A school robotics team enters one robot in this season's basketball game. It needs a ball-shooting robot that students can drive, repair between matches and carry to three events. It picks foam balls off a carpet, holds them and throws them into hoops, the highest above head height. Opponents push it about, so it must line up sideways and aim while it is held still. The field has a low barrier right across it, and a hinged bridge that a robot has to press down before driving on.

The rules fix the 12 V, 18 Ah lead battery (181 × 76 × 167, 5.9 kg), the 120 A main breaker, the controller and a list of brushed 12 V motors. They also fix the bumpers: 18 mm plywood 127 high, two 63.5 mm foam tubes, cloth cover.

The maker is a jobbing metal shop that sponsors the team. It mills, prints, welds, turns, routs, folds and cuts sheet, and buys in castings, mouldings, gear cutting, heat treatment and plating.

| Target | Value |
|---|---|
| Quantity | 1 a year |
| Plan size at the start, bumpers off | at most 711 × 965 mm |
| Height | at most 1,524 mm |
| Mass without battery and bumpers | at most 54.4 kg |
| Bumpers above the floor | within 51 to 254 mm |
| Balls | 203 mm, 0.32 kg; hold three |
| Launch speed for the top hoop | 8 m/s |
| Aim with the robot still | 40° each side; end to end in 2 s |
| Travel | 2.5 m/s forward; also sideways without turning |
| Barrier to cross | 100 mm high |
| Bridge edge | press with 40 N from 300 down to 150 mm above the floor |
| Battery change | no tools, nothing else removed |
| Parts and material, without the rule-fixed kit | 4,000 dollars |

## Design

Sizes are in mm. Heights are above the floor.

## What the game asks of the machine

The robot weighs about 59 kg with battery and bumpers, 60 kg with three balls. I design the wheels for a 5 g landing off the barrier: 60 × 9.81 × 5 / 4 = 736 N each. A 0.32 kg ball at 8 m/s carries 10.2 J. The bridge asks for 40 N at the end of whatever reaches it.

The plan is tight and the height generous, so the thrower stands over the ball store.

| Choice | Taken | Set aside |
|---|---|---|
| Sideways travel | four mecanum wheels | plain wheels cannot do it; four steered modules need four more motors |
| Aim | turret | turning the whole robot fails when it is pinned |
| Ball path | belts sloping at 43.5° | an upright lift needs a separate feed from the front, or a turret over the front edge |
| Thrower | flywheels against a curved hood | two opposed wheel shafts need a second drive on the turret |

## Wheels that climb

Each 152 wheel has its own motor through two 14:50 stages. 5,300 rpm / 12.75 = 415 rpm, or 3.3 m/s free. Cost decides the gearbox: catalogue gears run open between a chassis plate and a 6 mm plate, without a bought housing. At 28 N m the last mesh carries 28 / 0.0318 = 880 N, about 210 MPa at the tooth root (9.5 face, module 1.27, form factor 0.35), so the gears are hardened steel.

The 12.7 hexagon axle is held on both sides of the wheel, 129 apart. The landing load bends it with 23 N m, about 116 MPa, which suits C45.

A 76 radius wheel cannot roll up a 100 step. A toothed belt therefore runs from each hub to an idler 199 ahead and 140 high. Its lower run stands 4 to 10 proud of the tapered side and middle plates, but only level with the inner plates' dip round the lowest belt shaft, which may rub. At peak torque one belt pulls 28 / 0.058 = 480 N, while half the robot weighs about 300 N. Grip is the open question.

## Three soft balls in a row

The intake roller's foam runs 187 above the floor, so it pinches a 203 ball by 16. Two front and two rear loops of 5 mm polyurethane cord carry the ball up. The rear shafts are 617 apart, against 609 for three balls. Cord also serves the cost aim: it is cut from a reel and welded, and it slips in a jam.

The cord runs stand 154 to 157 apart where the ball is 189 across, so cords and foam yield by 32 to 35 together. The clear guides stand 210 apart, 208 at the lower left wing. Short upright loops push the ball through the turret bearing's 236 bore.

## Throwing and aiming

Two 203 flywheels share one shaft. The hood's centre lies 14 behind and 17 below theirs, so the squeeze grows from about 14 to 37, and the ball leaves at 41°. Over about 235 of pinch, 8 m/s needs 10.24 / 0.235 = 44 N of mean push. The rim runs at 32 m/s at 3,000 rpm and slips, so friction and the ball's stiffness set the speed. I estimate 7 to 13 m/s.

A steel bail holds the hood's lip. Idle side rollers centre the ball and need no motors.

## Reaching the bridge

The arm turns on the intake roller's axle and reaches 257 to its tip wheels. A 10:20 chain drives it. At the 30 A limit the chain pulls 57 / 0.0304 = 1.9 kN and breaks at 8.9 kN. An acetal keeper takes that pull at the hub and a saddle takes it under the gearmotor, so the 3 mm front wall does not carry it alone.

## Torque, axis by axis

| Axis | Needed | Available, rated / peak |
|---|---|---|
| Each wheel | 2.3 N m for 2 m/s²; slips near 8 | 5 / 28 |
| Roller | 0.6 N m, allowing 20 N at 31 mm | 1.3 / 10 |
| Arm | 40 N × 0.257 m = 10.3 N m | 14 / 57 |
| Front and rear cords | 0.2 N m to lift three balls, plus pinch drag | 1.2 / 10 each |
| Turret | 0.24 kg m² × 5 rad/s² = 1.2 N m | 10 / 40 |
| Flywheels | about 4.5 N m for 0.06 s, from their inertia | 0.5 / 4.4 |

The turret belt sees 40 / 0.172 = 233 N at its 5 A limit.

## One robot, so no tooling

| Pieces | Material | Process and what it asks |
|---|---|---|
| Chassis, gearbox and turret plates, motor and side roller brackets | 5052-H32 | laser; flat shapes, few bends; bearing seats bored, after welding where heat would move them |
| Frame tubes, tower rails, arm | 6063-T6 | sawn and drilled; steel sleeves stop the tower's screws crushing its tubes |
| Hubs, roller core, wheel and roller belt pulleys | 6061-T6 | turned or milled |
| Axles and shafts | C45; 42CrMo4 for the roller axle | turned, or ground where bearings or bushes need it |
| Cord pulleys, turret ring pulley | acetal | turned; routed and milled |
| Ball guides | polycarbonate | laser, at the price of browned edges |
| Bumpers | plywood, foam, cloth | sawn, cut, stapled |

Motors, gears, bearings, wheels, belts, chain and electronics are bought. The conveyor turns in polymer flange bearings that align themselves on welded rails and plates.

## Wires across a turning joint

The turret's wires run in one loom with a slack loop behind the tower, enough for 90° of swing. Drive leads are 3.3 mm², the other motor leads 2.1 mm². The breaker's button cuts every drive.

## Building it and working on it

Weld the chassis and bore its seats. Fit the gearboxes, then wheels, axles and climbing belts. Rivet in the electronics tray. Bolt down the welded tower, drop in roller and arm, then set the turret on its bearing. Bumpers and battery go on last. Motors slide in slots to tension their belts. The battery lifts 140 and leaves over the left bumper.

## Check against the brief

| Target | Verdict |
|---|---|
| One a year | met: no piece needs tooling |
| Plan size | width met: 699 over axle ends; length missed by 6, even with the arm upright: 971 from the front screw heads to the rear wheels; an arm leaning 5° forward adds 5. Before the chassis is released for cutting, the rear axles must move 8 forward with their gearboxes and idlers, 971 − 8 = 963, and the arm must start upright |
| Height | met: 1,120 at the camera |
| Mass | to be weighed: 59 − 6 − 7 = 46 kg estimated; adding up the pieces gives about 5 kg more |
| Bumper zone | met by boards, foam and cloth: 124 to 253, only 1 spare at the top; missed by the brackets that hang them on the frame, which rise to 260, and 264 with their bolt heads. Before release the side and rear tubes must sit 12 lower, with their deck and the side and middle plates' top edges along them, 264 − 12 = 252; room for the cables under it has to be worked out |
| Three balls | length met, 617 against 609; feeding to be tested |
| 8 m/s | to be tested; a soft, slippery ball may miss it |
| Aim | met: 45° each side; 80° at 58°/s takes 1.4 s, or 1.6 s with starting and stopping |
| Travel | 3.3 m/s free, so 2.5 is expected; loaded and sideways travel to be tested |
| Barrier | to be tested |
| Bridge | force and height met: the tip wheels reach down to 105; contact to be tested |
| Battery | met: strap and plug only |
| Cost | not costed; open gearboxes, welded cord, idle rollers and flat sheet serve it |

The weak spots are my own trades. The arm's flanks lie level with its tip wheels, so the bridge may rub the tube while the tip is above the pivot. The saddle has to be reset whenever the chain is tensioned. No joint has a brake; the controllers short their motors. With the breaker off they have no power to do so, and the open-spoked flywheels can coast on within a student's reach: before release and any powered run, a fixed guard must cover them everywhere but in the ball's way. A hand still fits in there, so nobody may reach in until the flywheels stand still. The model does not yet have the changes called for here before release: its rear axles, with their gearboxes and idlers, and its side and rear tubes, with their deck and plate edges, are still in their old places, and its flywheels have no guard.

design.py (build123d, millimetres) builds the pieces and their assembly, and ends with product, the parts list, where each made piece names the folder of its shop programs. Its other words: bodies: what moves as one, the first standing still; joins: how the copies of a body hold; joints: a tree, each at 0 in the pose drawn; couples: gears, screws, belts and cables; rolls: how it runs on the floor; cables: drawn only; order: each copy with the way it comes from, and how far; show: about six seconds of the product at work; along: threaded on before the wire is fixed; yearly: how many are made in a year; spec: the ratings, loads, sizes and flows of such a product; drives: what moves each axis; tools: tool points with their payload. Part 1 of 5:

FILE: design.py
"""A ball-shooting competition robot: mecanum base, intake roller, bridge arm, cord conveyor and flywheel turret."""

import functools
import math

from build123d import *


# ---------------------------------------------------------------- stock and holes
SHEET, THIN, THICK, DECK_T, PLASTIC_T = 3, 1.5, 6, 4, 2
TUBE, TUBE_WALL = 25.4, 1.6  # 1 inch square tube
STRIP = 19  # width of crossbar, struts, stays and bail
BEND_R = 4  # inside radius on the brake
CLEAR = {3: 3.4, 4: 4.5, 5: 5.5, 6: 6.6, 8: 9}  # clearance holes
RIVET_HOLE = 4.9
SINK = 9  # countersink for ISO 10642 M4
LEAD_IN = 0.5
HEX, HEX_BORE = 12.7, 12.75  # 1/2 inch hexagon shaft
HUB_PILOT, HUB_BORE, HUB_PCD, HUB_D = 28.5, 28.6, 47.6, 57  # six-hole wheel hub pattern, 1.875 inch circle
BIG_BEARING = (28.575, 7.9, 31.1, 1.6)  # FR8 with hexagon bore: outside, width, flange, its thickness
SMALL_BEARING = (22, 7, 25, 1.5)  # F608
JOURNAL = 8  # bore of F608
BIG_SEAT, SMALL_SEAT = BIG_BEARING[0] - 0.01, SMALL_BEARING[0] - 0.01  # light fits; flange and shaft shoulder keep each ring in
SLEEVE = (7, 5.2, 7.2)  # keeps an M5 screw from crushing a tube: outside, bore, hole in the tube
RIVET_NUT_HOLE, RIVET_NUT_HT = 9, 1.5  # M6 rivet nut: its hole, and the height of its head
KEYS = {8: (2, 1.2, 1), 10: (3, 1.8, 1.4), 12: (4, 2.5, 1.8)}  # DIN 6885, by shaft: width and height, depth in the shaft, depth in the hub
CLIPS, CLIP_PLAY = {6: (12, 0.7), 9: (18.5, 1.1), 10: (20, 1.2)}, 0.05  # DIN 6799, by groove: outside, thickness; the groove is wider by the play
TAKE_UP, SLACKEN = 3, 9  # in its slots a motor slides out to tension its belt, and in to let the belt over the flanges

# ---------------------------------------------------------------- chassis
FRAME_X, FRAME_Y = 343, 480
GAP_X, MIDDLE_X = 140, 247  # inner faces of the inner and middle plates
SIDE_X, WALL_Y = FRAME_X - SHEET, SHEET - FRAME_Y  # inner faces of side plates and front walls
BELLY, RAIL_TOP, BOX_TOP = 127, 255, 308
TRAY_Z = BELLY + SHEET
REAR_DECK_TOP = RAIL_TOP - TUBE
REAR_DECK_Z = REAR_DECK_TOP - SHEET
TRAY_FRONT, TRAY_REAR = -85, 300
TRAY_RIVETS = (-210, -70, 70, 210)
SIDE_TUBE_FRONT, REAR_TUBE_X, FENDER_X = -125, 266, 240
SIDE_TUBE_X, REAR_TUBE_Y = SIDE_X - TUBE / 2, FRAME_Y - SHEET - TUBE / 2
REAR_TUBE_HOLES = (-243, -222, 222, 243)
VEE_FRONT, VEE_TIP, VEE_REAR, VEE_WIDE, VEE_R = 205, (15, 14), 93, 140, 25  # the tapered drop round each axle
VEE_END_Z = 89
WINDOW = (56, 46)  # way in for the rear belt motor
SIDE_HOLE, INNER_SCREW = (-433, 262), (-304, 76)
LEFT_WALL_BOLTS = ((-199, 284), (-168, 284))
RIGHT_WALL_BOLTS = ((188, 290), (201, 281), (213, 291), (233, 290), (266, 283), (280, 293), (314, 272))

# ---------------------------------------------------------------- drive corners
FRONT_AXLE, REAR_AXLE, WHEEL_R, WHEEL_X = -254, 412, 76.2, 286
WHEEL_HUB_W, ROLLERS, ROLLER_D, ROLLER_END_D, ROLLER_L = 20, 16, 18.3, 15.2, 38
MODULE, PINION_TEETH, GEAR_TEETH, SHIFT, BACKLASH = 1.27, 14, 50, 0.3, 0.08  # 20 diametral pitch
GEAR_CENTRES, GEAR_SLOPE = MODULE * (PINION_TEETH + GEAR_TEETH) / 2, 45
GEAR_FACE, PINION_FACE, FIRST_STAGE_X, SECOND_STAGE_X = 9.5, 11.5, 223.25, 237.75
GEARBOX_X, GEARBOX_GAP, GEARBOX_NOSES, GEARBOX_SPACER_D = 209, 32, (125, 62), 10
GEARBOX_POSTS = ((-38, 112), (8, 160), (88, 106))  # from the axle toward the motor, and height
GEARBOX_DOWELS, DOWEL = ((-38, 95), (72, 92)), (6, 45)  # they locate the gearbox plate on the middle plate
TIE_HOLES = ((-10, 135), (4, 135))  # for the tie that holds the encoder's cable to the plate
RETAINER_D, RETAINER_BORE, RETAINER_BOLTS, RETAINER_ANGLES = 44, 20, 35, (-68, 68, 180)  # its screws stand clear of the cluster gear
CLUSTER_HEX, CLUSTER_BOSS = 9.525, 14  # 3/8 inch hexagon
CLUSTER_FROM, CLUSTER_TO = GEARBOX_X + THICK + SMALL_BEARING[3], MIDDLE_X - SMALL_BEARING[3]
GEAR_HUB_D, GEAR_HUB_END, GEAR_SCREW_X = 25, 262, 256
END_FLOAT, FRAME_FLOAT = 0.2, 0.5  # at each end of a stack: between machined faces, between welded plates
DRIVE_MOTOR_D, DRIVE_MOTOR_L, DRIVE_MOTOR_PILOT, DRIVE_MOTOR_BOLTS = 63.5, 107, 19, 50.8
ENCODER_STUB, ENCODER_L, ENCODER_BOLTS = 6, 8, 34
AXLE_END, SHIM_T = 349.5, 1
JOURNAL_END = CLUSTER_FROM - SMALL_BEARING[1] - 3
AXLE_CLIPS = (  # size and middle: behind the inner bearing and its shim, behind the output gear, outside the outer bearing
    (6, CLUSTER_FROM - SMALL_BEARING[1] - SHIM_T - 0.4), (10, SECOND_STAGE_X - GEAR_FACE / 2 - 0.65), (10, SIDE_X - BIG_BEARING[3] + BIG_BEARING[1] + 0.7))
CLIMB_X, CLIMB_TEETH, CLIMB_BELT, CLIMB_RISE = 324.7, 72, 132, 17.8
WHEEL_HUB_FROM, WHEEL_HUB_TO = GEAR_HUB_END + END_FLOAT, SIDE_X - BIG_BEARING[3] - END_FLOAT
WHEEL_HUB_RELIEF, WHEEL_HUB_HEX_L, NOSE_D = 15.5, 38, 18
IDLER_D, IDLER_JOURNAL_L = 14, 22.5

# ---------------------------------------------------------------- toothed belts (HTD 5M) and chain (06B)
PITCH, BELT_W, BELT_PLD, BELT_BACK, BELT_TOOTH_R = 5, 9, 0.57, 1, 1.5
GROOVE_DEPTH, GROOVE_R, GROOVE_FLARE, GROOVE_TIP_R, PULLEY_T = 2.16, 1.56, 6, 0.48, 12  # HTD 5M groove
GROOVE_SUNK = GROOVE_DEPTH - GROOVE_R
SMALL_TEETH, PULLEY_FLANGE, PULLEY_HUB, PULLEY_SCREW_Z = 22, 7, 15, 11
CHAIN_PITCH, CHAIN_ROLLER, CHAIN_LINKS, SPROCKET_T, CHAIN_TAKE_UP = 9.525, 6.35, 40, 5, 2
MOTOR_SPROCKET_TEETH, ARM_SPROCKET_TEETH = 10, 20

# ---------------------------------------------------------------- square planetary gearmotors
BLOCK, BLOCK_RING, CAN_D, CAN_L, SHAFT = 38, 37, 36, 57, 10
TERMINAL_APART, TERMINAL_L = 24, 5
SHORT_BOX, LONG_BOX, BLOCK_HOLE_IN, BLOCK_HOLE_ACROSS, OUTPUT_L = 57, 78, 10, 19, 34
ARM_SHAFT, KEY_FROM = 12, 5

# ---------------------------------------------------------------- intake roller and bridge arm
ROLLER_Y, ROLLER_Z, FOAM_D = -440, 218, 62
AXLE_D, AXLE_SPACER_D, AXLE_SHIM = 15, 18, 3  # bore of 6902
CORE_D, CORE_BORE, CORE_SEAT, CORE_SEAT_L, CORE_FROM, CORE_TO = 35, 25, 34, 15, -137, 97
ROLLER_BEARING = (28, 7)  # 6902
ROLLER_TEETH, ROLLER_BELT, ROLLER_MOTOR_X = 38, 76, -145
ROLLER_BELT_X = CORE_FROM + CORE_SEAT_L - PULLEY_T / 2
SLOT_FROM, SLOT_TO = 164, 256
CARRIER_BOLTS = ((-457, 186), (-457, 159), (-413, 174), (-411, 248), (-433, 133))
ARM_X, ARM_DEPTH, ARM_L, ARM_TAIL, ARM_LEAN, ARM_SWING = 102, 50.8, 257, 26, 5, 110
ARM_MOTOR_X, CHAIN_X, PACKING_T = 196, 187.5, 8  # the chain runs close to the gearbox, to spare its shaft
ARM_HUB_D, ARM_HUB_FROM, ARM_HUB_TO = 36, CORE_TO + AXLE_SHIM + FRAME_FLOAT, CHAIN_X + SPROCKET_T / 2
ARM_FLANGE_D, ARM_FLANGE_L, ARM_SPIGOT_D, ARM_HUB_PCD = 50, 20, 25, 38  # the sprocket's seat
ARM_FLANGE_X = ARM_HUB_TO - SPROCKET_T
KEEPER_T, KEEPER_BOLTS = 5, [(u, v) for u in (-28, 28) for v in (28, 48)]  # the keeper bears the chain's pull on the hub
SADDLE_AT, SADDLE_W, SADDLE_NOSE, SADDLE_BOLTS = -70, 22, (12, 24), (46, 62, 78)  # it bears the chain's pull on the gearmotor; its nose passes a tie rod
STOP_LUG_X, STOP_LUG_T, STOP_LUG_W, STOP_LUG_R, STOP_LUG_RING, STOP_LUG_AT = 144, 8, 14, 52, 52, -99
STOP_LUG_ROOT, STOP_LUG_TAPER = 26, (20, 39)  # its width at the ring, and from where to where it narrows
LUG_TARGET, LUG_TARGET_DEPTH = 4, 10  # the switches see the head of a steel screw in the lug's end
ARM_STOP_R, ARM_OVERRUN = 46, 2  # the lug meets a screw's head so many degrees past each end of the range
ARM_SWITCH, ARM_SWITCH_GAP, ARM_SWITCH_BOLTS = (26, 10, 6), 1, (12, 20)
BUSH_D, BUSH_L = 17, 15  # wrapped bush 15 x 17 x 15, sold oversize for a reamed bore
AXLE_SPACER_L, BEARING_SPACER_L = MIDDLE_X - ARM_HUB_TO - FRAME_FLOAT, CORE_TO - CORE_FROM - 2 * ROLLER_BEARING[1]
OMNI_R, OMNI_W, OMNI_ROLLER_R, OMNI_ROW, TIP_AXLE_D, TIP_WASHER_D = 25.4, 28, 6.5, 7, 8, 28
TIP_AXLE_L = TUBE + 2 * OMNI_W + 1

# ---------------------------------------------------------------- tower: s runs up the slope from the lower front shaft, n square to it
SLOPE, LOW_Y, LOW_Z, REAR_N = 43.5, -367, 276, -218
RAIL_X = GAP_X + SHEET  # inner faces of the rails
UPPER_S, BOTTOM_S, REAR_UPPER_S, FEEDER_Z = 405, -81, 536, 566
FEEDER_LEAD = 15  # the feeder leans forward, and pushes the ball on until the flywheels have it
FRONT_RAIL_FROM, REAR_RAIL_FROM, REAR_RAIL_BOLTS = -30, 67, (81, 111)
FLANGE_BOLTS, FLANGE_HOLE, FLANGE_T, FLANGE_W, FLANGE_H, FLANGE_BOSS, FLANGE_EAR_R = 36, 5.3, 6.5, 26, 12, 22, 8  # polymer flange bearing EFOM-10
COUPLING_X, COUPLING_L, STUB_END = -111, 24, -172
KEYWAY_X, KEY_TURN, SHAFT_CLIP = 55, 135, 9
TOWER_FLOAT = 1.2  # at each end of a shaft between the tower's welded rails
CORD, CORD_X, FEEDER_CORD_X = 5, 37, 16.5
WHITE_PULLEY_D, BLACK_PULLEY_D, CORD_PULLEY_T, CORD_GROOVE_R, CORD_HUB_D, CORD_HUB_L = 56, 63, 10, 2.75, 26, 9
FRONT_BELT, FRONT_BELT_X, FRONT_MOTOR_X, FRONT_BRACKET_BOLTS = 64, -115, -128, (45, 62)
REAR_BELT, REAR_BELT_X, REAR_MOTOR_X, REAR_BELT_RISE = 92, -157, -185, 135
SHELF_LEG = (-335, -305)  # the motor shelf reaches the inner plate behind the belt
STANDOFF_D, STANDOFF_L, STANDOFF_S = 12, 36, (165, 362)
GUIDE_S, WING_S, GUIDE_OVER = (150, 385), (72, 176), 9
PIPE_S, PIPE_D, PIPE_BORE, PLUG_L = 262, 26.7, 20.9, 20  # 3/4 inch pipe
PANEL_S, PANEL_BOTTOM = (70, 439), 215
STAY_S, STAY_FOOT_Y, STAY_TAB = 632, 425, 20

# ---------------------------------------------------------------- turret
TURRET_Y, DECK_Z, DECK_R, DECK_REAR, DECK_HALF, TURRET_SWING = 50, 601, 255, 318, 172, 45
TURRET_AIM = -6
DECK_SCREW = (121, 308)
DECK_TOP = DECK_Z + DECK_T
RING_GAP, RING_T, RING_BORE, RING_RACE, RING_D = 14, 11, 236, 268, 300  # ball-race ring
RING_INNER_PCD, RING_OUTER_PCD = (RING_BORE + RING_RACE) / 2, (RING_RACE + RING_D) / 2
TURRET_Z = DECK_TOP + RING_GAP
TURRET_TOP = TURRET_Z + DECK_T
TURRET_R, TONGUE_HALF, TONGUE_FRONT = 240, 118, -200
RING_TEETH, RING_PULLEY_BORE, TURRET_PINION_TEETH, TURRET_BELT = 216, RING_D + 0.2, 26, 227  # the pulley is centred on the bearing's ring
RING_PULLEY_PCD, RING_PULLEY_ANGLES = 322, (-35, 45, 135, 215)
TURRET_BELT_Z = DECK_TOP + RING_GAP / 2
TURRET_BOX_D, TURRET_BOX_L, TURRET_CAN_D, TURRET_CAN_L, TURRET_BOSS, TURRET_MOTOR_PCD = 44, 60, 42, 66, 22, 35
TURRET_MOTOR_Z, PINION_WAY, MOTOR_PLATE, MOTOR_PLATE_BOLTS = DECK_Z - DECK_T, 48, ((-27, -45), (40, 45)), [(u, v) for u in (-17, 23) for v in (-36, 36)]
STRIKER_R, STRIKER_AT, STOP_AT = 236, 270, 50.5
SWITCH_AT, SWITCH_BOLTS = 47, 24  # each switch is on from the end of the range to the stop
SWITCH_CABLE_AT, SWITCH_CABLE_R = 39, 205  # the grommets stand inside the striker's circle
GROMMET = (8, 4, 12, 9.2, 1.5)  # hole, bore, flange, barb, their height
FLY_Y, FLY_Z, FLY_D, FLY_W, FLY_X, FLY_BOSS_W, FLY_RIM_D, SPOKES = -114, 737, 203.2, 25, 38, 32, 190, 6
FLY_PILOT_L, FLY_SPACER_D, FLY_SHAFT_FROM, FLY_SHAFT_TO, FLY_SHAFT_END = 10, 26, -136, 132, (12.5, 12)
SUPPORT_X, SUPPORT_W, SUPPORT_TOP, SUPPORT_BOLTS, FOOT_W = 112, 102, 776, (44, 22), 26
FOOT_BOLTS = (SUPPORT_X - 15, 36)
SHOOTER_BOX_T, SHOOTER_MOTORS = 22, 22
COUNTER_Z, COUNTER_BOLTS, TARGET_X, TARGET_D = FLY_Z - 22, 16, 101, 8  # it looks up from 3 mm at a hole across the white spacer
PIVOT_Y, PIVOT_Z = FLY_Y + SUPPORT_BOLTS[0], FLY_Z + SUPPORT_BOLTS[1]
HOOD_Y, HOOD_Z, HOOD_R, HOOD_W, HOOD_FROM, HOOD_TO, HOOD_FOOT_END = -100, 720, 268, 168, -18, 49, 210  # the ball is squeezed from foot to lip, ever harder
HOOD_BOLTS, HOOD_RIVETS = (50, 200), 55
HOOD_HOLE, HOOD_PITCH, HOOD_COLUMNS, HOOD_ROWS, HOOD_FIRST_ROW = 4.2, 25.4, 6, 13, 4
BAIL_X, BAIL_KNEE, BAIL_SHOULDER = SUPPORT_X + THICK + SHEET, 22, (148, 200)
POST_X, POST_Y, POST_TOP, POST_W = 141, 90, 1045, 20
STRUT_AT, STRUT_RIVET_X, STRUT_TAB = 15, 75, (67, 90)  # behind its post each strut goes on to back the hood
POST_T, POST_FOOT, POST_BOLTS, FLANGE_BOLT_Y = 4, (50, 46), (36, 31), 12  # the posts are angle 20 x 20 x 4 on welded feet
CROSSBAR_Z = POST_TOP - STRIP / 2
CAMERA_LEGS, CAMERA_Z, CAMERA_BOLTS = (23, 52), 1095, 40
SIDE_ROLLER_X, SIDE_ROLLER_Z, SIDE_ROLLER_D, SIDE_ROLLER_W = 126, 664, 70, 20  # idlers that centre the ball
ROLLER_BRACKET_Y, ROLLER_BRACKET_BOLTS, ROLLER_TIE_BOLT = 49, ((152, 34), (172, 34)), (165, 647)
QUILL_L, QUILL_D, QUILL_BORE = 28, 12, 6.2  # clamped between two brackets: one is the roller's axle, one a spacer
CHEEK_PITCH, SIDE_ROLLER_Y = SHEET + QUILL_L, ROLLER_BRACKET_Y + SHEET + QUILL_L / 2
BALL_SENSOR_AT, BALL_SENSOR_BOLTS = (219, 28), ((-9, -15), (9, -15))
TURRET_PLUG_AT, PLUG_BOLTS = (0, 250), ((-32, 0), (32, 0))

# ---------------------------------------------------------------- bumpers
BUMPER_H, BUMPER_Z, PLY, NOODLE_D, NOODLE_BORE, CLOTH, TUCK = 127, 188.5, 18, 63.5, 20, 1, 15
BOARD_X, FRONT_BOARD_Y, REAR_BOARD_Y = FRAME_X + SHEET + CLOTH, -FRAME_Y - CLOTH, FRAME_Y + SHEET + CLOTH  # the boards' backs
FRONT_BUMPER_X, SIDE_BUMPER_END, REAR_BUMPER_X, CORNER_R, END_R = 142, 478, 398, 20, 10
BUMPER_DEPTH = PLY + NOODLE_D
FRONT_BUMPER_BOLTS = (210, 295)
BRACKET_LEG, BRACKET_L, BRACKET_BOLTS, BRACKET_SCREW_Z = 30, 76, 44, 233
BRACKET_HANG = 40  # the leg behind the board, of angle 40 x 30 x 3
SIDE_BRACKETS, REAR_BRACKETS = (-70, 40, 428), (-185, 185)
CORNER_SCREWS, WOOD_PILOT, SMALL_PILOT, WOOD_SINK, TEE_NUT_HOLE = 35, 2.8, 2.1, 8, 8.5

# ---------------------------------------------------------------- electrics: where each unit stands, and its screws
CONTROLLER_PITCH, CONTROLLER_ROWS, CONTROLLER_BOLTS = 64, (-20, 62), ((-21.5, 28.5), (21.5, -28.5))
CONTROLLERS = {
    name: (column * CONTROLLER_PITCH, CONTROLLER_ROWS[row])
    for name, column, row in (
        ("roller", -3, 0), ("front belts", -2, 0), ("front left", -1, 0), ("rear belts", 0, 0), ("front right", 1, 0), ("rear right", 2, 0), ("arm", 3, 0),
        ("rear left", -3, 1), ("shooter front", -2, 1), ("shooter rear", -1, 1), ("turret", 3.25, 1))
}
DISTRIBUTION_AT, DISTRIBUTION_BOLTS = (75, 78), ((-75, -40), (75, 40))
COMPUTER_AT, COMPUTER_BOLTS = (60, 208), ((-70, -51), (70, 51))
CONVERTER_AT, CONVERTER_BOLTS = (218, 190), ((0, -35), (0, 35))
GYRO_AT, GYRO_BOLTS = (-75, 122), ((-17, 0), (17, 0))
BREAKER_AT, BREAKER_BOLTS = (-150, 385), ((-28, 14), (28, -14))
LOOM_PLUG_AT = (-25, 345)
BATTERY, BATTERY_AT, CRADLE_H, CRADLE_POSTS, STRAP = (181, 76, 167), (-145, 203), 60, (80, 52), (25, 1.5)
SHELF_X, SHELF_Y, SHELF_Z, SHELF_POST_D = (150, 282), (5, 295), 272, 12
SHELF_TOP = SHELF_Z + SHEET
SHORT_POSTS, LONG_POSTS = ((273, 14), (273, 280)), ((172, 104), (172, 262))
CASE_FLANGE, CASE_BODY, CASE_H = ((163, 5), (282, 112)), ((174, 22), (268, 96)), 23
LAMP_AT, LAMP_D, LAMP_BASE_H, LAMP_H = (205, 58), 44, 55, 110
RADIO_AT, RADIO, RADIO_LIFT, RADIO_BOLTS = (235, 171), (32, 113, 140), 10, ((-25, 0), (25, 0))
TIE, TIE_HEAD, TIE_Y, TIE_Z, LAMP_TIE_Z = (3.6, 1.2), (6, 5, 6), 46, 85, 18
MAIN_PLUG_AT = (-120, 260, 420)


# ---------------------------------------------------------------- places that follow from the sizes
def polar(radius, angle, centre=(0, 0)):
    return centre[0] + radius * math.cos(math.radians(angle)), centre[1] + radius * math.sin(math.radians(angle))


def circle_of(diameter, count, start=0):
    return [polar(diameter / 2, start + k * 360 / count) for k in range(count)]


def around(centre, offsets):
    return [(centre[0] + u, centre[1] + v) for u, v in offsets]


def either(middle, apart):
    return middle - apart / 2, middle + apart / 2


def tower(s, n=0):
    """y and z of a point of the tower."""
    return polar(n, SLOPE + 90, polar(s, SLOPE, (LOW_Y, LOW_Z)))


def s_at(z, n=0):
    """How far up the slope the line n reaches the height z."""
    return (z - tower(0, n)[1]) / math.sin(math.radians(SLOPE))


def pitch_radius(teeth):
    return teeth * PITCH / (2 * math.pi)


def sprocket_radius(teeth):
    return CHAIN_PITCH / 2 / math.sin(math.pi / teeth)


def centres(r1, r2, round1, round2, length):
    """Distance between the axes of a loop of that length on two wheels with these radii and circumferences."""
    c = length / 2
    for _ in range(40):
        a = math.asin((r1 - r2) / c)
        c += (length - 2 * c * math.cos(a) - round1 * (0.5 + a / math.pi) - round2 * (0.5 - a / math.pi)) / 2
    return c


def belt_centres(teeth1, teeth2, belt):
    return centres(pitch_radius(teeth1), pitch_radius(teeth2), teeth1 * PITCH, teeth2 * PITCH, belt * PITCH)


def above_roller(distance, bracket):
    """The axis of a gearmotor behind the front wall, on a bracket so thick."""
    y = WALL_Y + bracket + BLOCK / 2
    return y, ROLLER_Z + math.sqrt(distance**2 - (y - ROLLER_Y) ** 2)


def gear_train(axle, stage):
    """y and z of the axle (0), the cluster shaft (1) and the motor (2); the motor leans toward the robot's middle."""
    return polar(stage * GEAR_CENTRES, GEAR_SLOPE if axle < 0 else 180 - GEAR_SLOPE, (axle, WHEEL_R))


def idler(axle):
    return polar(belt_centres(CLIMB_TEETH, SMALL_TEETH, CLIMB_BELT), 180 - CLIMB_RISE, (axle, WHEEL_R))


def from_axle(axle, places):
    return [(axle + (u if axle < 0 else -u), z) for u, z in places]


def gearbox_posts(axle):
    return from_axle(axle, GEARBOX_POSTS)


def retainer_screws(line=0):
    return [polar(RETAINER_BOLTS / 2, line + angle) for angle in RETAINER_ANGLES]


def block_holes(box):
    """Tapped holes in a gearmotor's side: back from its face, and across."""
    return [(back, across) for back in (BLOCK_HOLE_IN, box - BLOCK_HOLE_IN) for across in either(0, BLOCK_HOLE_ACROSS)]


def key_top(shaft):
    return shaft / 2 - KEYS[shaft][1] + KEYS[shaft][0]


def clip_at(face, play=END_FLOAT):
    """The middle of the clip that locates a cord shaft against the bearing on that face."""
    return face - FLANGE_H - play - CLIPS[SHAFT_CLIP][1] / 2


def lug_angle(side, more):
    """Where the arm's lug points at one end of the range, and so much further."""
    return STOP_LUG_AT - ARM_LEAN + ARM_SWING * (side > 0) + side * more


def arm_stops():
    beside = math.degrees(math.asin((STOP_LUG_W + CAP[6][0]) / 2 / ARM_STOP_R))
    return [polar(ARM_STOP_R, lug_angle(side, ARM_OVERRUN + beside), ROLLER_AT) for side in (-1, 1)]


def arm_switch(side, back=0):
    """y and z on a switch, back from its nose, and its angle; it sees the lug's screw from the end of the range to the stop."""
    angle = lug_angle(side, ARM_OVERRUN)
    return polar(STOP_LUG_R + CAP[LUG_TARGET][1] + ARM_SWITCH_GAP + back, angle, ROLLER_AT), angle


def in_hood_frame(at, angle):
    """How far out along the hood's radius at that angle a point lies, and how far above it."""
    return polar(math.dist((HOOD_Y, HOOD_Z), at), math.degrees(math.atan2(at[1] - HOOD_Z, at[0] - HOOD_Y)) - angle)


def striker(angle, radius=STRIKER_R):
    return polar(radius, STRIKER_AT + angle, (0, TURRET_Y))


AXLES = (FRONT_AXLE, REAR_AXLE)
ROLLER_AT, BOTTOM_SHAFT, REAR_UPPER_SHAFT = (ROLLER_Y, ROLLER_Z), tower(BOTTOM_S, REAR_N), tower(REAR_UPPER_S, REAR_N)
ARM_TIP_AT = polar(ARM_L, 90 + ARM_LEAN, ROLLER_AT)
FEEDER_SHAFT = (REAR_UPPER_SHAFT[0] - FEEDER_LEAD, FEEDER_Z)
FEEDER_CENTRES = math.dist(FEEDER_SHAFT, REAR_UPPER_SHAFT)
CHAIN_CENTRES = centres(sprocket_radius(ARM_SPROCKET_TEETH), sprocket_radius(MOTOR_SPROCKET_TEETH), ARM_SPROCKET_TEETH * CHAIN_PITCH, MOTOR_SPROCKET_TEETH * CHAIN_PITCH, CHAIN_LINKS * CHAIN_PITCH)
ROLLER_MOTOR, ARM_MOTOR = above_roller(belt_centres(ROLLER_TEETH, SMALL_TEETH, ROLLER_BELT), SHEET), above_roller(CHAIN_CENTRES, THICK + PACKING_T)
SADDLE_SCREWS = [polar(radius, SADDLE_AT, ARM_MOTOR) for radius in SADDLE_BOLTS]
FRONT_MOTOR_N = TUBE / 2 + SHEET + BLOCK / 2
FRONT_MOTOR_S = math.sqrt(belt_centres(SMALL_TEETH, SMALL_TEETH, FRONT_BELT) ** 2 - FRONT_MOTOR_N**2)
REAR_MOTOR = polar(belt_centres(SMALL_TEETH, SMALL_TEETH, REAR_BELT), REAR_BELT_RISE, BOTTOM_SHAFT)
TURRET_MOTOR = (belt_centres(RING_TEETH, TURRET_PINION_TEETH, TURRET_BELT), TURRET_Y)
TOP_BAR_FROM, TOP_BAR_TO = (tower(s_at(FEEDER_Z, n), n)[0] for n in (-TUBE / 2, REAR_N + TUBE / 2))
STAY_HEAD, STAY_FOOT = tower(STAY_S, REAR_N), (STAY_FOOT_Y, RAIL_TOP - TUBE / 2)
STAY_RUN, STAY_SET = math.dist(STAY_HEAD, STAY_FOOT), SIDE_X - TUBE - RAIL_X - TUBE - SHEET
PIVOT_OUT, PIVOT_ALONG = in_hood_frame((PIVOT_Y, PIVOT_Z), HOOD_TO)
STRUT_BOLT = (POST_Y + FLANGE_BOLT_Y - HOOD_Y) / math.cos(math.radians(STRUT_AT))  # from the hood's centre
STRUT_Z = polar(STRUT_BOLT, STRUT_AT, (HOOD_Y, HOOD_Z))[1]
RING_PULLEY_SCREWS = [polar(RING_PULLEY_PCD / 2, angle) for angle in RING_PULLEY_ANGLES]
BAIL_L = HOOD_R + THIN - PIVOT_OUT
FOOT_SCREWS = [(side * FOOT_BOLTS[0], y) for side in (-1, 1) for y in either(FLY_Y, 2 * FOOT_BOLTS[1])]
HOOD_SCREWS = [(side * HOOD_BOLTS[0], HOOD_BOLTS[1]) for side in (-1, 1)]
POST_SCREWS = [(x, POST_Y + POST_BOLTS[1]) for side in (-1, 1) for x in either(side * POST_X, POST_BOLTS[0])]
ROLLER_BRACKET_SCREWS = [(side * x, y + behind) for side in (-1, 1) for behind in (0, CHEEK_PITCH) for x, y in ROLLER_BRACKET_BOLTS]
TURRET_SCREWS = FOOT_SCREWS + HOOD_SCREWS + POST_SCREWS + ROLLER_BRACKET_SCREWS + around(BALL_SENSOR_AT, BALL_SENSOR_BOLTS) + around(TURRET_PLUG_AT, PLUG_BOLTS)
CRADLE_SCREWS = around(BATTERY_AT, [(i * CRADLE_POSTS[0], j * CRADLE_POSTS[1]) for i in (-1, 1) for j in (-1, 1)])
TRAY_SCREWS = [hole for at in CONTROLLERS.values() for hole in around(at, CONTROLLER_BOLTS)] + around(DISTRIBUTION_AT, DISTRIBUTION_BOLTS) + around(COMPUTER_AT, COMPUTER_BOLTS) + around(CONVERTER_AT, CONVERTER_BOLTS) + around(GYRO_AT, GYRO_BOLTS)
TRAY_RIVET_HOLES = [(x, y) for x in TRAY_RIVETS for y in (TRAY_FRONT + TUBE / 2, TRAY_REAR - TUBE / 2)]
SIDE_BRACKET_HOLES = [y for middle in SIDE_BRACKETS for y in either(middle, BRACKET_BOLTS)]
REAR_BRACKET_HOLES = [x for middle in REAR_BRACKETS for x in either(middle, BRACKET_BOLTS)]
BRACKET_SCREWS = [(side * SIDE_TUBE_X, y) for side in (-1, 1) for y in SIDE_BRACKET_HOLES] + [(x, REAR_TUBE_Y) for x in REAR_BRACKET_HOLES]
ROUND_SHAFTS = {  # ends, clips, keyways
    "Cord shaft": ((2 - RAIL_X, RAIL_X - 2), either(0, 2 * clip_at(RAIL_X, TOWER_FLOAT)), [(-KEYWAY_X, KEYWAY_X)]),
    "Lower shaft": ((1 - GAP_X, GAP_X - 1), either(0, 2 * clip_at(GAP_X)), [(FRONT_BELT_X - 4, KEYWAY_X)]),
    "Bottom shaft": ((COUPLING_X, GAP_X - 1), [clip_at(GAP_X)], [(COUPLING_X - 3, KEYWAY_X)]),
    "Stub shaft": ((STUB_END, COUPLING_X), [-clip_at(GAP_X)], [(STUB_END - 3, REAR_BELT_X + 4), (COUPLING_X - COUPLING_L / 2, COUPLING_X + 3)])}
X, Y, Z = Vector(1, 0, 0), Vector(0, 1, 0), Vector(0, 0, 1)
ON, UNDER = (Align.CENTER, Align.CENTER, Align.MIN), (Align.CENTER, Align.CENTER, Align.MAX)


# ---------------------------------------------------------------- features
def facing(point, way, toward=None):
    """A place whose z looks along way, and whose x looks along toward."""
    return Location(Plane(origin=point, z_dir=way, x_dir=toward))


def rounded_path(corners, close):
    """Lines and arcs through corners (x, y) or (x, y, radius)."""
    points, stops = [Vector(c[0], c[1]) for c in corners], []
    for k, (point, corner) in enumerate(zip(points, corners)):
        if len(corner) < 3:
            stops.append([point])
            continue
        back, on = (points[k - 1] - point).normalized(), (points[(k + 1) % len(points)] - point).normalized()
        half = math.acos(back.dot(on)) / 2
        leg = corner[2] / math.tan(half)
        stops.append([point + back * leg, point + (back + on).normalized() * (corner[2] / math.sin(half) - corner[2]), point + on * leg])
    edges = [Edge.make_three_point_arc(*stop) for stop in stops if len(stop) == 3]
    return edges + [Edge.make_line(a[-1], b[0]) for a, b in zip(stops, stops[1:] + stops[:close]) if (a[-1] - b[0]).length > 1e-6]


def outline(*corners, mode=Mode.ADD):
    """In a sketch: a polygon whose corners may have a radius."""
    add(Face(Wire(rounded_path(corners, True))), mode=mode)


def panel(low, high, radius=0, mode=Mode.ADD):
    """In a sketch: a rectangle between two corners."""
    outline(*[(x, y, radius)[: 3 if radius else 2] for x, y in (low, (high[0], low[1]), high, (low[0], high[1]))], mode=mode)


def holes(diameter, centres):
    """In a sketch: round holes."""
    with Locations(*centres):
        Circle(diameter / 2, mode=Mode.SUBTRACT)


def slots(width, centres, angle, back, on):
    """In a sketch: slots that reach so far back and on from each centre, along that angle."""
    with Locations(*[polar((on - back) / 2, angle, at) for at in centres]):
        SlotCenterToCenter(back + on, width, angle, mode=Mode.SUBTRACT)


def hexagon(across_flats, mode=Mode.ADD):
    RegularPolygon(across_flats / 2, 6, major_radius=False, mode=mode)


def drilled(diameter, depth, points, way):
    """In a part: holes that enter at the points and run along way."""
    with Locations(*[facing(point, way) for point in points]):
        Cylinder(diameter / 2, depth, align=ON, mode=Mode.SUBTRACT)


def countersunk(clearance, head, depth, points, way):
    """In a part: countersunk holes that enter at the points and run along way."""
    with Locations(*[facing(point, -way) for point in points]):
        CounterSinkHole(clearance / 2, head / 2, depth, 90)


def block(low, high, mode=Mode.ADD):
    """In a part: a box between two corners."""
    with Locations(low):
        Box(*(b - a for a, b in zip(low, high)), align=Align.MIN, mode=mode)


def turned(*profile, mode=Mode.ADD):
    """In a part: a profile of (diameter, z) or (diameter, z, corner radius), revolved about z."""
    revolve(Plane.XZ * Face(Wire(rounded_path([(p[0] / 2, *p[1:]) for p in profile], True))), Axis.Z, mode=mode)


def hub_keyway(shaft, low, high):
    """In a part: a keyway on +x of the bore for that shaft."""
    width, _, depth = KEYS[shaft]
    block((0, -width / 2, low), (shaft / 2 + depth, width / 2, high), Mode.SUBTRACT)


def clip_groove(size, middle):
    """In a part: the groove for an E-clip."""
    low, high = either(middle, CLIPS[size][1] + CLIP_PLAY)
    turned((size, low), (2 * size, low), (2 * size, high), (size, high), mode=Mode.SUBTRACT)


def stepped(*steps):
    """The chamfered profile of a row of (diameter, from z, to z): an end is chamfered where nothing larger stands beside it."""
    profile = []
    for k, (d, low, high) in enumerate(steps):
        profile += [(d - 2 * LEAD_IN, low), (d, low + LEAD_IN)] if k == 0 or steps[k - 1][0] < d - 3 * LEAD_IN else [(d, low)]
        profile += [(d, high - LEAD_IN), (d - 2 * LEAD_IN, high)] if k == len(steps) - 1 or steps[k + 1][0] < d - 3 * LEAD_IN else [(d, high)]
    return profile


def solid_of(profile, bore=0, mode=Mode.ADD):
    """In a part: the outside profile, closed along the axis or a bore."""
    turned((bore, profile[0][1]), *profile, (bore, profile[-1][1]), mode=mode)


def bent_section(thickness, *corners):
    """The edge view of bent sheet, from its middle line; a corner is (x, y, inside radius)."""
    points, edges, ends = [Vector(c[0], c[1]) for c in corners], [], []
    normals = [Z.cross(b - a).normalized() for a, b in zip(points, points[1:])]
    for side in (1, -1):
        skin = []
        for k, (point, corner) in enumerate(zip(points, corners)):
            before, after = normals[max(k - 1, 0)], normals[min(k, len(normals) - 1)]
            moved = point + (before + after) * (side * thickness / 2 / (1 + before.dot(after)))
            skin.append((moved.X, moved.Y, *[r + thickness * (side * before.cross(after).Z < 0) for r in corner[2:]]))
        edges += rounded_path(skin, False)
        ends.append((skin[0], skin[-1]))
    return Face(Wire(edges + [Edge.make_line(a, b) for a, b in zip(*ends)]))


def square_tube(start, end, start_mitre=0, end_mitre=0, depth=TUBE):
    """In a part: tube along x; a mitre moves its cut along x by tan(mitre) times y."""
    with BuildSketch(Plane.YZ.offset(start - depth)) as section:
        Rectangle(depth, TUBE)
        Rectangle(depth - 2 * TUBE_WALL, TUBE - 2 * TUBE_WALL, mode=Mode.SUBTRACT)
    extrude(section.sketch, amount=end - start + 2 * depth)
    for at, mitre, keep in ((start, start_mitre, Keep.TOP), (end, end_mitre, Keep.BOTTOM)):
        split(bisect_by=Plane(origin=(at, 0, 0), z_dir=(*polar(1, -mitre), 0)), keep=keep)


def through_tube(diameter, places, way=Z):
    """In a part: holes through both walls of a tube."""
    drilled(diameter, TUBE, [X * x - way * TUBE / 2 for x in places], way)


def groove_corners(teeth, k):
    """Groove k of an HTD 5M pulley: a tip, the point where its flanks would meet, and the other tip."""
    rim, flare, angle = pitch_radius(teeth) - BELT_PLD, math.radians(GROOVE_FLARE), (k + 0.5) * 360 / teeth
    root = GROOVE_SUNK + GROOVE_R / math.sin(flare)
    half = math.degrees(math.asin(root * math.tan(flare) / rim))
    return [(*polar(rim, angle - half), GROOVE_TIP_R), (*polar(rim - root, angle), GROOVE_R), (*polar(rim, angle + half), GROOVE_TIP_R)]


def toothed_disc(teeth):
    """In a sketch: a pulley's rim with HTD 5M grooves."""
    outline(*[corner for k in range(teeth) for corner in groove_corners(teeth, k)])


def groove_centres(teeth):
    return circle_of(2 * (pitch_radius(teeth) - BELT_PLD - GROOVE_SUNK), teeth, 180 / teeth)


def sprocket_disc(teeth):
    """In a sketch: an 06B sprocket with a gap on +x."""
    r, seat, tip = sprocket_radius(teeth), CHAIN_ROLLER / 2 + 0.1, sprocket_radius(teeth) + 1.7
    lip = Vector(*polar(seat, 122, (r, 0)))
    top = Vector(*polar(tip, 0.88 * 180 / teeth))
    edges = []
    for k in range(teeth):
        a, b, c, d, e = (p.rotate(Axis.Z, k * 360 / teeth) for p in (Vector(top.X, -top.Y), Vector(lip.X, -lip.Y), Vector(r - seat, 0), lip, top))
        edges += [Edge.make_line(a, b), Edge.make_three_point_arc(b, c, d), Edge.make_line(d, e), Edge.make_line(e, a.rotate(Axis.Z, 360 / teeth))]
    add(Face(Wire(edges)))


def involute_disc(teeth, shift):
    """In a sketch: a spur gear of 20 degrees with a tooth on +x."""
    angle, pitch = math.radians(20), MODULE * teeth / 2
    base, root, tip = pitch * math.cos(angle), pitch - MODULE * (1.25 - shift), pitch + MODULE * (1 + shift)
    start = max(base, root)

    def half(r):
        roll = math.acos(base / r)
        return math.degrees((math.pi / 2 + 2 * shift * math.tan(angle) - BACKLASH / MODULE) / teeth + math.tan(angle) - angle - math.tan(roll) + roll)

    edges, step = [], 360 / teeth
    for k in range(teeth):
        for side in (-1, 1):
            edges.append(Edge.make_three_point_arc(*[polar(r, k * step + side * half(r)) for r in (start, (start + tip) / 2, tip)]))
            if root < base:
                edges.append(Edge.make_line(*[polar(r, k * step + side * half(start)) for r in (root, start)]))
        edges.append(Edge.make_line(polar(tip, k * step - half(tip)), polar(tip, k * step + half(tip))))
        edges.append(Edge.make_line(polar(root, k * step + half(start)), polar(root, (k + 1) * step - half(start))))
    add(Face(Wire(edges)))


# ---------------------------------------------------------------- made pieces: chassis
def underside(front_vee_rear):
    """The lower edge of a long plate, from the front wall to the rear end."""
    front, rear = ((axle + VEE_TIP[0], VEE_TIP[1], VEE_R) for axle in AXLES)
    return [(WALL_Y, BELLY), (FRONT_AXLE - VEE_FRONT, BELLY), front, (FRONT_AXLE + front_vee_rear, BELLY, 10), (REAR_AXLE - VEE_FRONT, BELLY, 10), rear, (FRAME_Y, VEE_END_Z, 10)]


def motor_window():
    with Locations((REAR_MOTOR[0] + (SLACKEN - TAKE_UP) / 2, REAR_MOTOR[1] + (WINDOW[1] - BLOCK) / 2)):
        RectangleRounded(*WINDOW, 4, mode=Mode.SUBTRACT)


def idler_slots():
    slots(CLEAR[5], [idler(axle) for axle in AXLES], 180 - CLIMB_RISE, TAKE_UP, TAKE_UP)


def make_side_plate():
    with BuildPart() as plate:
        with BuildSketch():
            outline(*underside(VEE_REAR), (FRAME_Y, RAIL_TOP, 3), (-293, RAIL_TOP, 10), (-345, BOX_TOP, 110), (WALL_Y, BOX_TOP))
            holes(BIG_SEAT, [gear_train(axle, 0) for axle in AXLES])
            idler_slots()
            holes(12, [SIDE_HOLE])
            holes(10, gearbox_posts(FRONT_AXLE)[:2] + gearbox_posts(REAR_AXLE))  # for the hexagon key
            holes(16, [ROLLER_AT])  # for the hexagon key
            motor_window()
        extrude(amount=SHEET)
    return plate.part


def make_middle_plate():
    with BuildPart() as plate:
        with BuildSketch():
            outline(*underside(VEE_WIDE), (FRAME_Y, REAR_DECK_Z), (-300, REAR_DECK_Z, 20), (-400, BOX_TOP - SHEET, 20), (WALL_Y, BOX_TOP - SHEET))
            for axle in AXLES:
                holes(GEAR_HUB_D + 3, [gear_train(axle, 0)])
                holes(SMALL_SEAT, [gear_train(axle, 1)])
                holes(CLEAR[5], gearbox_posts(axle))
                holes(DOWEL[0], from_axle(axle, GEARBOX_DOWELS))
            idler_slots()
            holes(CLEAR[8], [ROLLER_AT])
            holes(CLEAR[5], SADDLE_SCREWS)
            holes(60, [(y, 178) for y in (-10, 70, 150)])  # lightening
            motor_window()
        extrude(amount=SHEET)
    return plate.part


def inner_plate_sketch():
    motor = gear_train(FRONT_AXLE, 2)
    outline(
        (WALL_Y, BELLY), (-442, 111, 40), (-405, 101, 40), (-346, 79, 30), (-282, 8, 42), (-218, 94, 8), motor, (-160, TRAY_Z), (TRAY_FRONT, TRAY_Z),
        (TRAY_FRONT, 185, 10), (-120, 212, 15), (-160, 203, 30), (-222, 219, 60), (-289, 255, 60), (-350, BOX_TOP, 30), (WALL_Y, BOX_TOP))
    with Locations(polar(30, -45, motor)):
        SlotCenterToCenter(60, DRIVE_MOTOR_D + 6.5, -45, mode=Mode.SUBTRACT)  # the drive motor's way in
    holes(SHAFT + 2, [BOTTOM_SHAFT])
    holes(CLEAR[5], [tower(s) for s in either(0, FLANGE_BOLTS)] + [tower(s, REAR_N) for s in (*either(BOTTOM_S, FLANGE_BOLTS), *REAR_RAIL_BOLTS)])


def make_left_inner_plate():
    with BuildPart() as plate:
        with BuildSketch():
            inner_plate_sketch()
            SlotCenterPoint((ROLLER_Y, (SLOT_FROM + SLOT_TO) / 2), (ROLLER_Y, SLOT_TO), CLEAR[8], mode=Mode.SUBTRACT)  # the screw of the roller's axle passes here
            holes(CLEAR[5], CARRIER_BOLTS)
            holes(CLEAR[4], [INNER_SCREW])
        extrude(amount=SHEET)
    return plate.part


def make_right_inner_plate():
    with BuildPart() as plate:
        with BuildSketch():
            inner_plate_sketch()
            SlotCenterPoint((ROLLER_Y, BOX_TOP), ROLLER_AT, ARM_HUB_D + 4, mode=Mode.SUBTRACT)  # the arm's hub drops in here
            holes(CLEAR[4], around(ROLLER_AT, KEEPER_BOLTS))
            holes(CLEAR[6], arm_stops())
            holes(3, [arm_switch(side, back)[0] for side in (-1, 1) for back in ARM_SWITCH_BOLTS])  # tapped M3
        extrude(amount=SHEET)
    return plate.part


def make_front_wall(side):
    with BuildPart() as wall:
        with BuildSketch():
            panel((side * GAP_X, BELLY), (side * FRAME_X, BOX_TOP))
            if side > 0:
                slots(CLEAR[5], RIGHT_WALL_BOLTS, 90, CHAIN_TAKE_UP, CHAIN_TAKE_UP)  # under the screws' heads
            else:
                holes(CLEAR[5], LEFT_WALL_BOLTS)
            holes(CLEAR[6], [(side * x, BUMPER_Z) for x in FRONT_BUMPER_BOLTS])
        extrude(amount=SHEET)
    return wall.part


def make_cross_tube():
    with BuildPart() as tube:
        square_tube(-MIDDLE_X, MIDDLE_X)
        drilled(RIVET_HOLE, TUBE_WALL, [(x, 0, -TUBE / 2) for x in TRAY_RIVETS], Z)
    return tube.part


def make_side_tube():
    with BuildPart() as tube:
        square_tube(SIDE_TUBE_FRONT, FRAME_Y)
        through_tube(RIVET_NUT_HOLE, SIDE_BRACKET_HOLES)
        drilled(RIVET_HOLE, TUBE_WALL, [(STAY_FOOT_Y, TUBE / 2, 0)], -Y)
    return tube.part


def make_rear_tube():
    with BuildPart() as tube:
        square_tube(-REAR_TUBE_X, REAR_TUBE_X)
        through_tube(RIVET_NUT_HOLE, REAR_BRACKET_HOLES)
        drilled(CLEAR[6], TUBE_WALL, [(x, -TUBE / 2, 0) for x in REAR_TUBE_HOLES], Y)
    return tube.part


def make_rear_deck():
    with BuildPart() as deck:
        with BuildSketch():
            half = [(FENDER_X, TRAY_REAR, 20), (FENDER_X, SIDE_TUBE_FRONT, 5), (SIDE_X, SIDE_TUBE_FRONT), (SIDE_X, FRAME_Y)]
            outline(*half, *[(-x, *rest) for x, *rest in reversed(half)])
            holes(CLEAR[5], SHORT_POSTS)
            holes(CLEAR[4], around(BREAKER_AT, BREAKER_BOLTS) + around(LOOM_PLUG_AT, PLUG_BOLTS))
        extrude(amount=SHEET)
    return deck.part


def make_belly_tray():
    with BuildPart() as tray:
        with BuildSketch():
            panel((1 - MIDDLE_X, TRAY_FRONT), (MIDDLE_X - 1, TRAY_REAR), 5)
            holes(RIVET_HOLE, TRAY_RIVET_HOLES)
            holes(CLEAR[5], [*CRADLE_SCREWS, *LONG_POSTS])
            holes(CLEAR[4], TRAY_SCREWS)
            with Locations(*[(BATTERY_AT[0], y) for y in either(BATTERY_AT[1], BATTERY[1] + 4)]):
                SlotOverall(STRAP[0] + 4, 4, mode=Mode.SUBTRACT)
        extrude(amount=SHEET)
    return tray.part


def make_motor_shelf():
    """It bridges from the middle plate to the inner plate; x and y are the robot's."""
    front, pad, reach = REAR_MOTOR[0] - 28, REAR_MOTOR_X + 4, BLOCK_HOLE_ACROSS / 2
    with BuildPart() as shelf:
        with BuildSketch():
            outline((-MIDDLE_X, front), (pad, front, 5), (pad, SHELF_LEG[0], 10), (-RAIL_X, SHELF_LEG[0]), (-RAIL_X, SHELF_LEG[1]), (-MIDDLE_X, SHELF_LEG[1]))
            slots(CLEAR[4], [(REAR_MOTOR_X - back, REAR_MOTOR[0]) for back, _ in block_holes(SHORT_BOX)[::2]], 90, reach + TAKE_UP, reach + SLACKEN)
        extrude(amount=THICK)
    return shelf.part


# ---------------------------------------------------------------- made pieces: drive corners
def make_gearbox_plate(nose):
    """x runs from the axle toward the motor; the front plates reach further up the taper."""
    motor = polar(2 * GEAR_CENTRES, GEAR_SLOPE, (0, WHEEL_R))
    rise = (BELLY - VEE_TIP[1]) / (VEE_FRONT + VEE_TIP[0])
    with BuildPart() as plate:
        with BuildSketch():
            outline((-nose, VEE_TIP[1] + (nose + VEE_TIP[0]) * rise, 8), (*VEE_TIP, VEE_R), (100, 98, 12), (100, 150, 20), (65, 175, 20), (0, 175, 15), (-nose, 120, 8))
            holes(SMALL_SEAT, [polar(k * GEAR_CENTRES, GEAR_SLOPE, (0, WHEEL_R)) for k in (0, 1)])
            holes(DRIVE_MOTOR_PILOT + 0.2, [motor])
            holes(CLEAR[5], around(motor, circle_of(DRIVE_MOTOR_BOLTS, 2, GEAR_SLOPE + 90)))
            holes(5, GEARBOX_POSTS)  # tapped M5
            holes(3, around((0, WHEEL_R), circle_of(ENCODER_BOLTS, 2, GEAR_SLOPE + 90) + retainer_screws(GEAR_SLOPE)))  # tapped M3
            holes(DOWEL[0], GEARBOX_DOWELS)
            holes(CLEAR[6], TIE_HOLES)
        extrude(amount=THICK)
    return plate.part

RETAINER_RECESS = (SMALL_BEARING[2] + 0.2, SMALL_BEARING[3])


def make_bearing_retainer():
    """It lies over the flange of the axle's inner bearing, so that this takes thrust both ways."""
    with BuildPart() as retainer:
        with BuildSketch():
            Circle(RETAINER_D / 2)
            holes(RETAINER_BORE, [(0, 0)])
            holes(CLEAR[3], retainer_screws())
        extrude(amount=SHEET)
        drilled(*RETAINER_RECESS, [(0, 0, SHEET)], -Z)
    return retainer.part


def make_sleeve(outside, bore, length):
    with BuildPart() as sleeve:
        Cylinder(outside / 2, length, align=ON)
        Hole(bore / 2)
    return sleeve.part


def make_gearbox_spacer():
    return make_sleeve(GEARBOX_SPACER_D, CLEAR[5], GEARBOX_GAP)


def corners(across_flats):
    return across_flats / math.cos(math.pi / 6)


def make_hexagon_shaft(across_flats, profile, clips=()):
    with BuildPart() as shaft:
        with BuildSketch(Plane.XY.offset(profile[0][1])):
            hexagon(across_flats)
        extrude(amount=profile[-1][1] - profile[0][1])
        solid_of(profile, mode=Mode.INTERSECT)
        for size, middle in clips:
            clip_groove(size, middle)
    return shaft.part


def axle_profile():
    return stepped((ENCODER_STUB, JOURNAL_END - ENCODER_L, JOURNAL_END), (JOURNAL, JOURNAL_END, CLUSTER_FROM), (corners(HEX) + 0.1, CLUSTER_FROM, AXLE_END))


def cluster_profile():
    return stepped((JOURNAL, CLUSTER_FROM - SMALL_BEARING[1], CLUSTER_FROM), (corners(CLUSTER_HEX) + 0.1, CLUSTER_FROM, CLUSTER_TO), (JOURNAL, CLUSTER_TO, CLUSTER_TO + SMALL_BEARING[1]))


def make_wheel_axle():
    return make_hexagon_shaft(HEX, axle_profile(), AXLE_CLIPS)


def make_cluster_shaft():
    return make_hexagon_shaft(CLUSTER_HEX, cluster_profile())


def wheel_hub_profile():
    wheel, pulley = WHEEL_X + WHEEL_HUB_W / 2, CLIMB_X - PULLEY_T / 2
    return stepped((HUB_PILOT, WHEEL_HUB_FROM, wheel), (HUB_D, wheel, pulley), (HUB_PILOT, pulley, pulley + PULLEY_T), (NOSE_D, pulley + PULLEY_T, WHEEL_HUB_TO))


def make_wheel_hub():
    with BuildPart() as hub:
        solid_of(wheel_hub_profile())
        drilled(WHEEL_HUB_RELIEF, WHEEL_HUB_TO - WHEEL_HUB_HEX_L - WHEEL_HUB_FROM, [(0, 0, WHEEL_HUB_FROM)], Z)
        with BuildSketch():
            hexagon(HEX_BORE)
            with Locations(*circle_of(HUB_PCD, 6)):
                Circle(CLEAR[5] / 2)
        extrude(amount=WHEEL_HUB_TO, mode=Mode.SUBTRACT)
    return hub.part


CLIMB_WINDOWS = (84, 18)  # circle and size of the lightening holes


def make_climb_pulley():
    with BuildPart() as pulley:
        with BuildSketch():
            toothed_disc(CLIMB_TEETH)
            holes(HUB_BORE, [(0, 0)])
            holes(5, circle_of(HUB_PCD, 6))  # tapped M5
            holes(CLIMB_WINDOWS[1], circle_of(CLIMB_WINDOWS[0], 6, 30))
        extrude(amount=PULLEY_T)
    return pulley.part


def tapped_ends(thread, depth, low, high):
    """In a part: a blind thread in each end of a piece that lies along z."""
    drilled(thread, depth, [(0, 0, low)], Z)
    drilled(thread, depth, [(0, 0, high)], -Z)
    drilled(TAP_DRILL[thread], depth + TAP_RUNOUT, [(0, 0, low)], Z)
    drilled(TAP_DRILL[thread], depth + TAP_RUNOUT, [(0, 0, high)], -Z)


TAP_DRILL, TAP_RUNOUT, TAP_DEPTH = {3: 2.5, 4: 3.3, 5: 4.2, 8: 6.8}, 4, {4: 12, 5: 14, 8: 18}


def make_tapped_bar(thread, profile):
    with BuildPart() as bar:
        solid_of(profile)
        tapped_ends(thread, TAP_DEPTH[thread], profile[0][1], profile[-1][1])
    return bar.part


def idler_profile():
    return stepped((IDLER_D, MIDDLE_X + SHEET, SIDE_X - IDLER_JOURNAL_L), (SHAFT - 0.04, SIDE_X - IDLER_JOURNAL_L, SIDE_X))


def make_idler_axle():
    return make_tapped_bar(5, idler_profile())


# ---------------------------------------------------------------- made pieces: intake roller and bridge arm
def roller_axle_profile():
    return stepped((AXLE_D - 0.04, -GAP_X, MIDDLE_X))


def make_roller_axle():
    return make_tapped_bar(8, roller_axle_profile())


def make_axle_spacer(length):
    return make_sleeve(AXLE_SPACER_D, AXLE_D + 0.2, length)


def core_profile():
    return stepped((CORE_SEAT - 0.04, CORE_FROM, CORE_FROM + CORE_SEAT_L), (CORE_D, CORE_FROM + CORE_SEAT_L, CORE_TO))  # the pulley is bonded on: a press would pinch the bearing under it


ROLLER_SEAT = (ROLLER_BEARING[0] - 0.01, ROLLER_BEARING[1])


def make_roller_core():
    seat, deep = ROLLER_SEAT
    with BuildPart() as core:
        solid_of(core_profile(), CORE_BORE)
        for end, way in ((CORE_FROM, 1), (CORE_TO, -1)):
            turned((0, end), (seat + 2 * LEAD_IN, end), (seat, end + way * LEAD_IN), (seat, end + way * deep), (0, end + way * deep), mode=Mode.SUBTRACT)
    return core.part


def make_roller_foam():
    return make_sleeve(FOAM_D, CORE_D + 0.2, CORE_TO - CORE_FROM - CORE_SEAT_L)


def make_roller_pulley():
    with BuildPart() as pulley:
        with BuildSketch():
            toothed_disc(ROLLER_TEETH)
            holes(CORE_SEAT, [(0, 0)])
        extrude(amount=PULLEY_T)
    return pulley.part


def make_axle_carrier():
    with BuildPart() as carrier:
        with BuildSketch():
            outline((-467, 148, 6), (-440, 124, 6), (-424, 124, 6), (-403, 168, 6), (-403, 260, 6), (-450, 260, 6), (-467, 200, 6))
            holes(CLEAR[8], [ROLLER_AT])
            holes(5, CARRIER_BOLTS)  # tapped M5
        extrude(amount=THICK)
    return carrier.part


def make_roller_motor_bracket():
    with BuildPart() as bracket:
        with BuildSketch():
            panel((ROLLER_MOTOR_X - SHORT_BOX - 6, 272), (ROLLER_MOTOR_X, ROLLER_MOTOR[1] + 21), 2)
            holes(CLEAR[4], [(ROLLER_MOTOR_X - back, ROLLER_MOTOR[1] + across) for back, across in block_holes(SHORT_BOX)])
            slots(CLEAR[5], LEFT_WALL_BOLTS, 90, TAKE_UP, TAKE_UP)
        extrude(amount=SHEET)
    return bracket.part


def make_arm_motor_bracket():
    with BuildPart() as bracket:
        with BuildSketch():
            outline((179, 282, 2), (195, 282, 2), (195, 262, 2), (324, 262, 2), (324, 284, 2), (300, 304, 2), (300, ARM_MOTOR[1] + 19, 2), (179, ARM_MOTOR[1] + 19, 2))
            SlotCenterPoint((MIDDLE_X + SHEET / 2, 262), (MIDDLE_X + SHEET / 2, 313), 9, mode=Mode.SUBTRACT)  # over the middle plate
            holes(CLEAR[4], [(ARM_MOTOR_X + back, ARM_MOTOR[1] + across) for back, across in block_holes(LONG_BOX)])
            holes(5, RIGHT_WALL_BOLTS)  # tapped M5
        extrude(amount=THICK)
    return bracket.part


def make_arm_motor_packing():
    """It sets the gearmotor off the wall, so that the chain clears the bracket; x runs back from the gearbox's face."""
    with BuildPart() as packing:
        block((0, -BLOCK / 2, -PACKING_T / 2), (LONG_BOX, BLOCK / 2, PACKING_T / 2))
        drilled(CLEAR[4], PACKING_T, [(back, across, PACKING_T / 2) for back, across in block_holes(LONG_BOX)], -Z)
    return packing.part


def make_arm_motor_saddle():
    """It is pushed up under the gearbox's ring when the chain is tight; drawn about the motor's axis."""
    nose, neck = SADDLE_NOSE
    half = [(0, -nose / 2), (neck, -nose / 2, 3), (neck + SADDLE_W / 2, -SADDLE_W / 2, 5), (SADDLE_BOLTS[-1] + SADDLE_W / 2, -SADDLE_W / 2, 5)]
    with BuildPart() as saddle:
        with BuildSketch():
            outline(*half, *[(x, -y, *rest) for x, y, *rest in reversed(half)])
            holes(BLOCK_RING, [(0, 0)])
            slots(CLEAR[5], [(radius, 0) for radius in SADDLE_BOLTS], 90 - SADDLE_AT, CHAIN_TAKE_UP, CHAIN_TAKE_UP)
        extrude(amount=THICK)
    return saddle.part


ARM_TIP, ARM_TIP_R = 17, 16  # beyond the tip axle


def make_arm_tube():
    with BuildPart() as arm:
        square_tube(-ARM_TAIL, ARM_L + ARM_TIP, depth=ARM_DEPTH)
        with BuildSketch():
            outline((-ARM_DEPTH, -ARM_DEPTH / 2), (ARM_L + ARM_TIP, -ARM_DEPTH / 2, ARM_TIP_R), (ARM_L + ARM_TIP, ARM_DEPTH / 2, ARM_TIP_R), (-ARM_DEPTH, ARM_DEPTH / 2))
        extrude(amount=TUBE, both=True, mode=Mode.INTERSECT)
        through_tube(ARM_HUB_D + 0.1, [0])
        through_tube(TIP_AXLE_D, [ARM_L])
    return arm.part


def arm_hub_profile():
    flange = ARM_FLANGE_X - ARM_FLANGE_L
    return stepped((ARM_HUB_D, ARM_HUB_FROM, flange), (ARM_FLANGE_D, flange, ARM_FLANGE_X), (ARM_SPIGOT_D, ARM_FLANGE_X, ARM_HUB_TO))


def make_arm_hub():
    with BuildPart() as hub:
        solid_of(arm_hub_profile(), BUSH_D)
        bolts = [(x, y, ARM_FLANGE_X) for x, y in circle_of(ARM_HUB_PCD, 6)]
        drilled(5, TAP_DEPTH[5], bolts, -Z)  # tapped M5
        drilled(TAP_DRILL[5], TAP_DEPTH[5] + TAP_RUNOUT, bolts, -Z)
    return hub.part


def make_arm_sprocket():
    with BuildPart() as sprocket:
        with BuildSketch():
            sprocket_disc(ARM_SPROCKET_TEETH)
            holes(ARM_SPIGOT_D + 0.2, [(0, 0)])
            holes(CLEAR[5], circle_of(ARM_HUB_PCD, 6))
        extrude(amount=SPROCKET_T)
    return sprocket.part


LUG_END = (STOP_LUG_R, 0, STOP_LUG_T / 2)
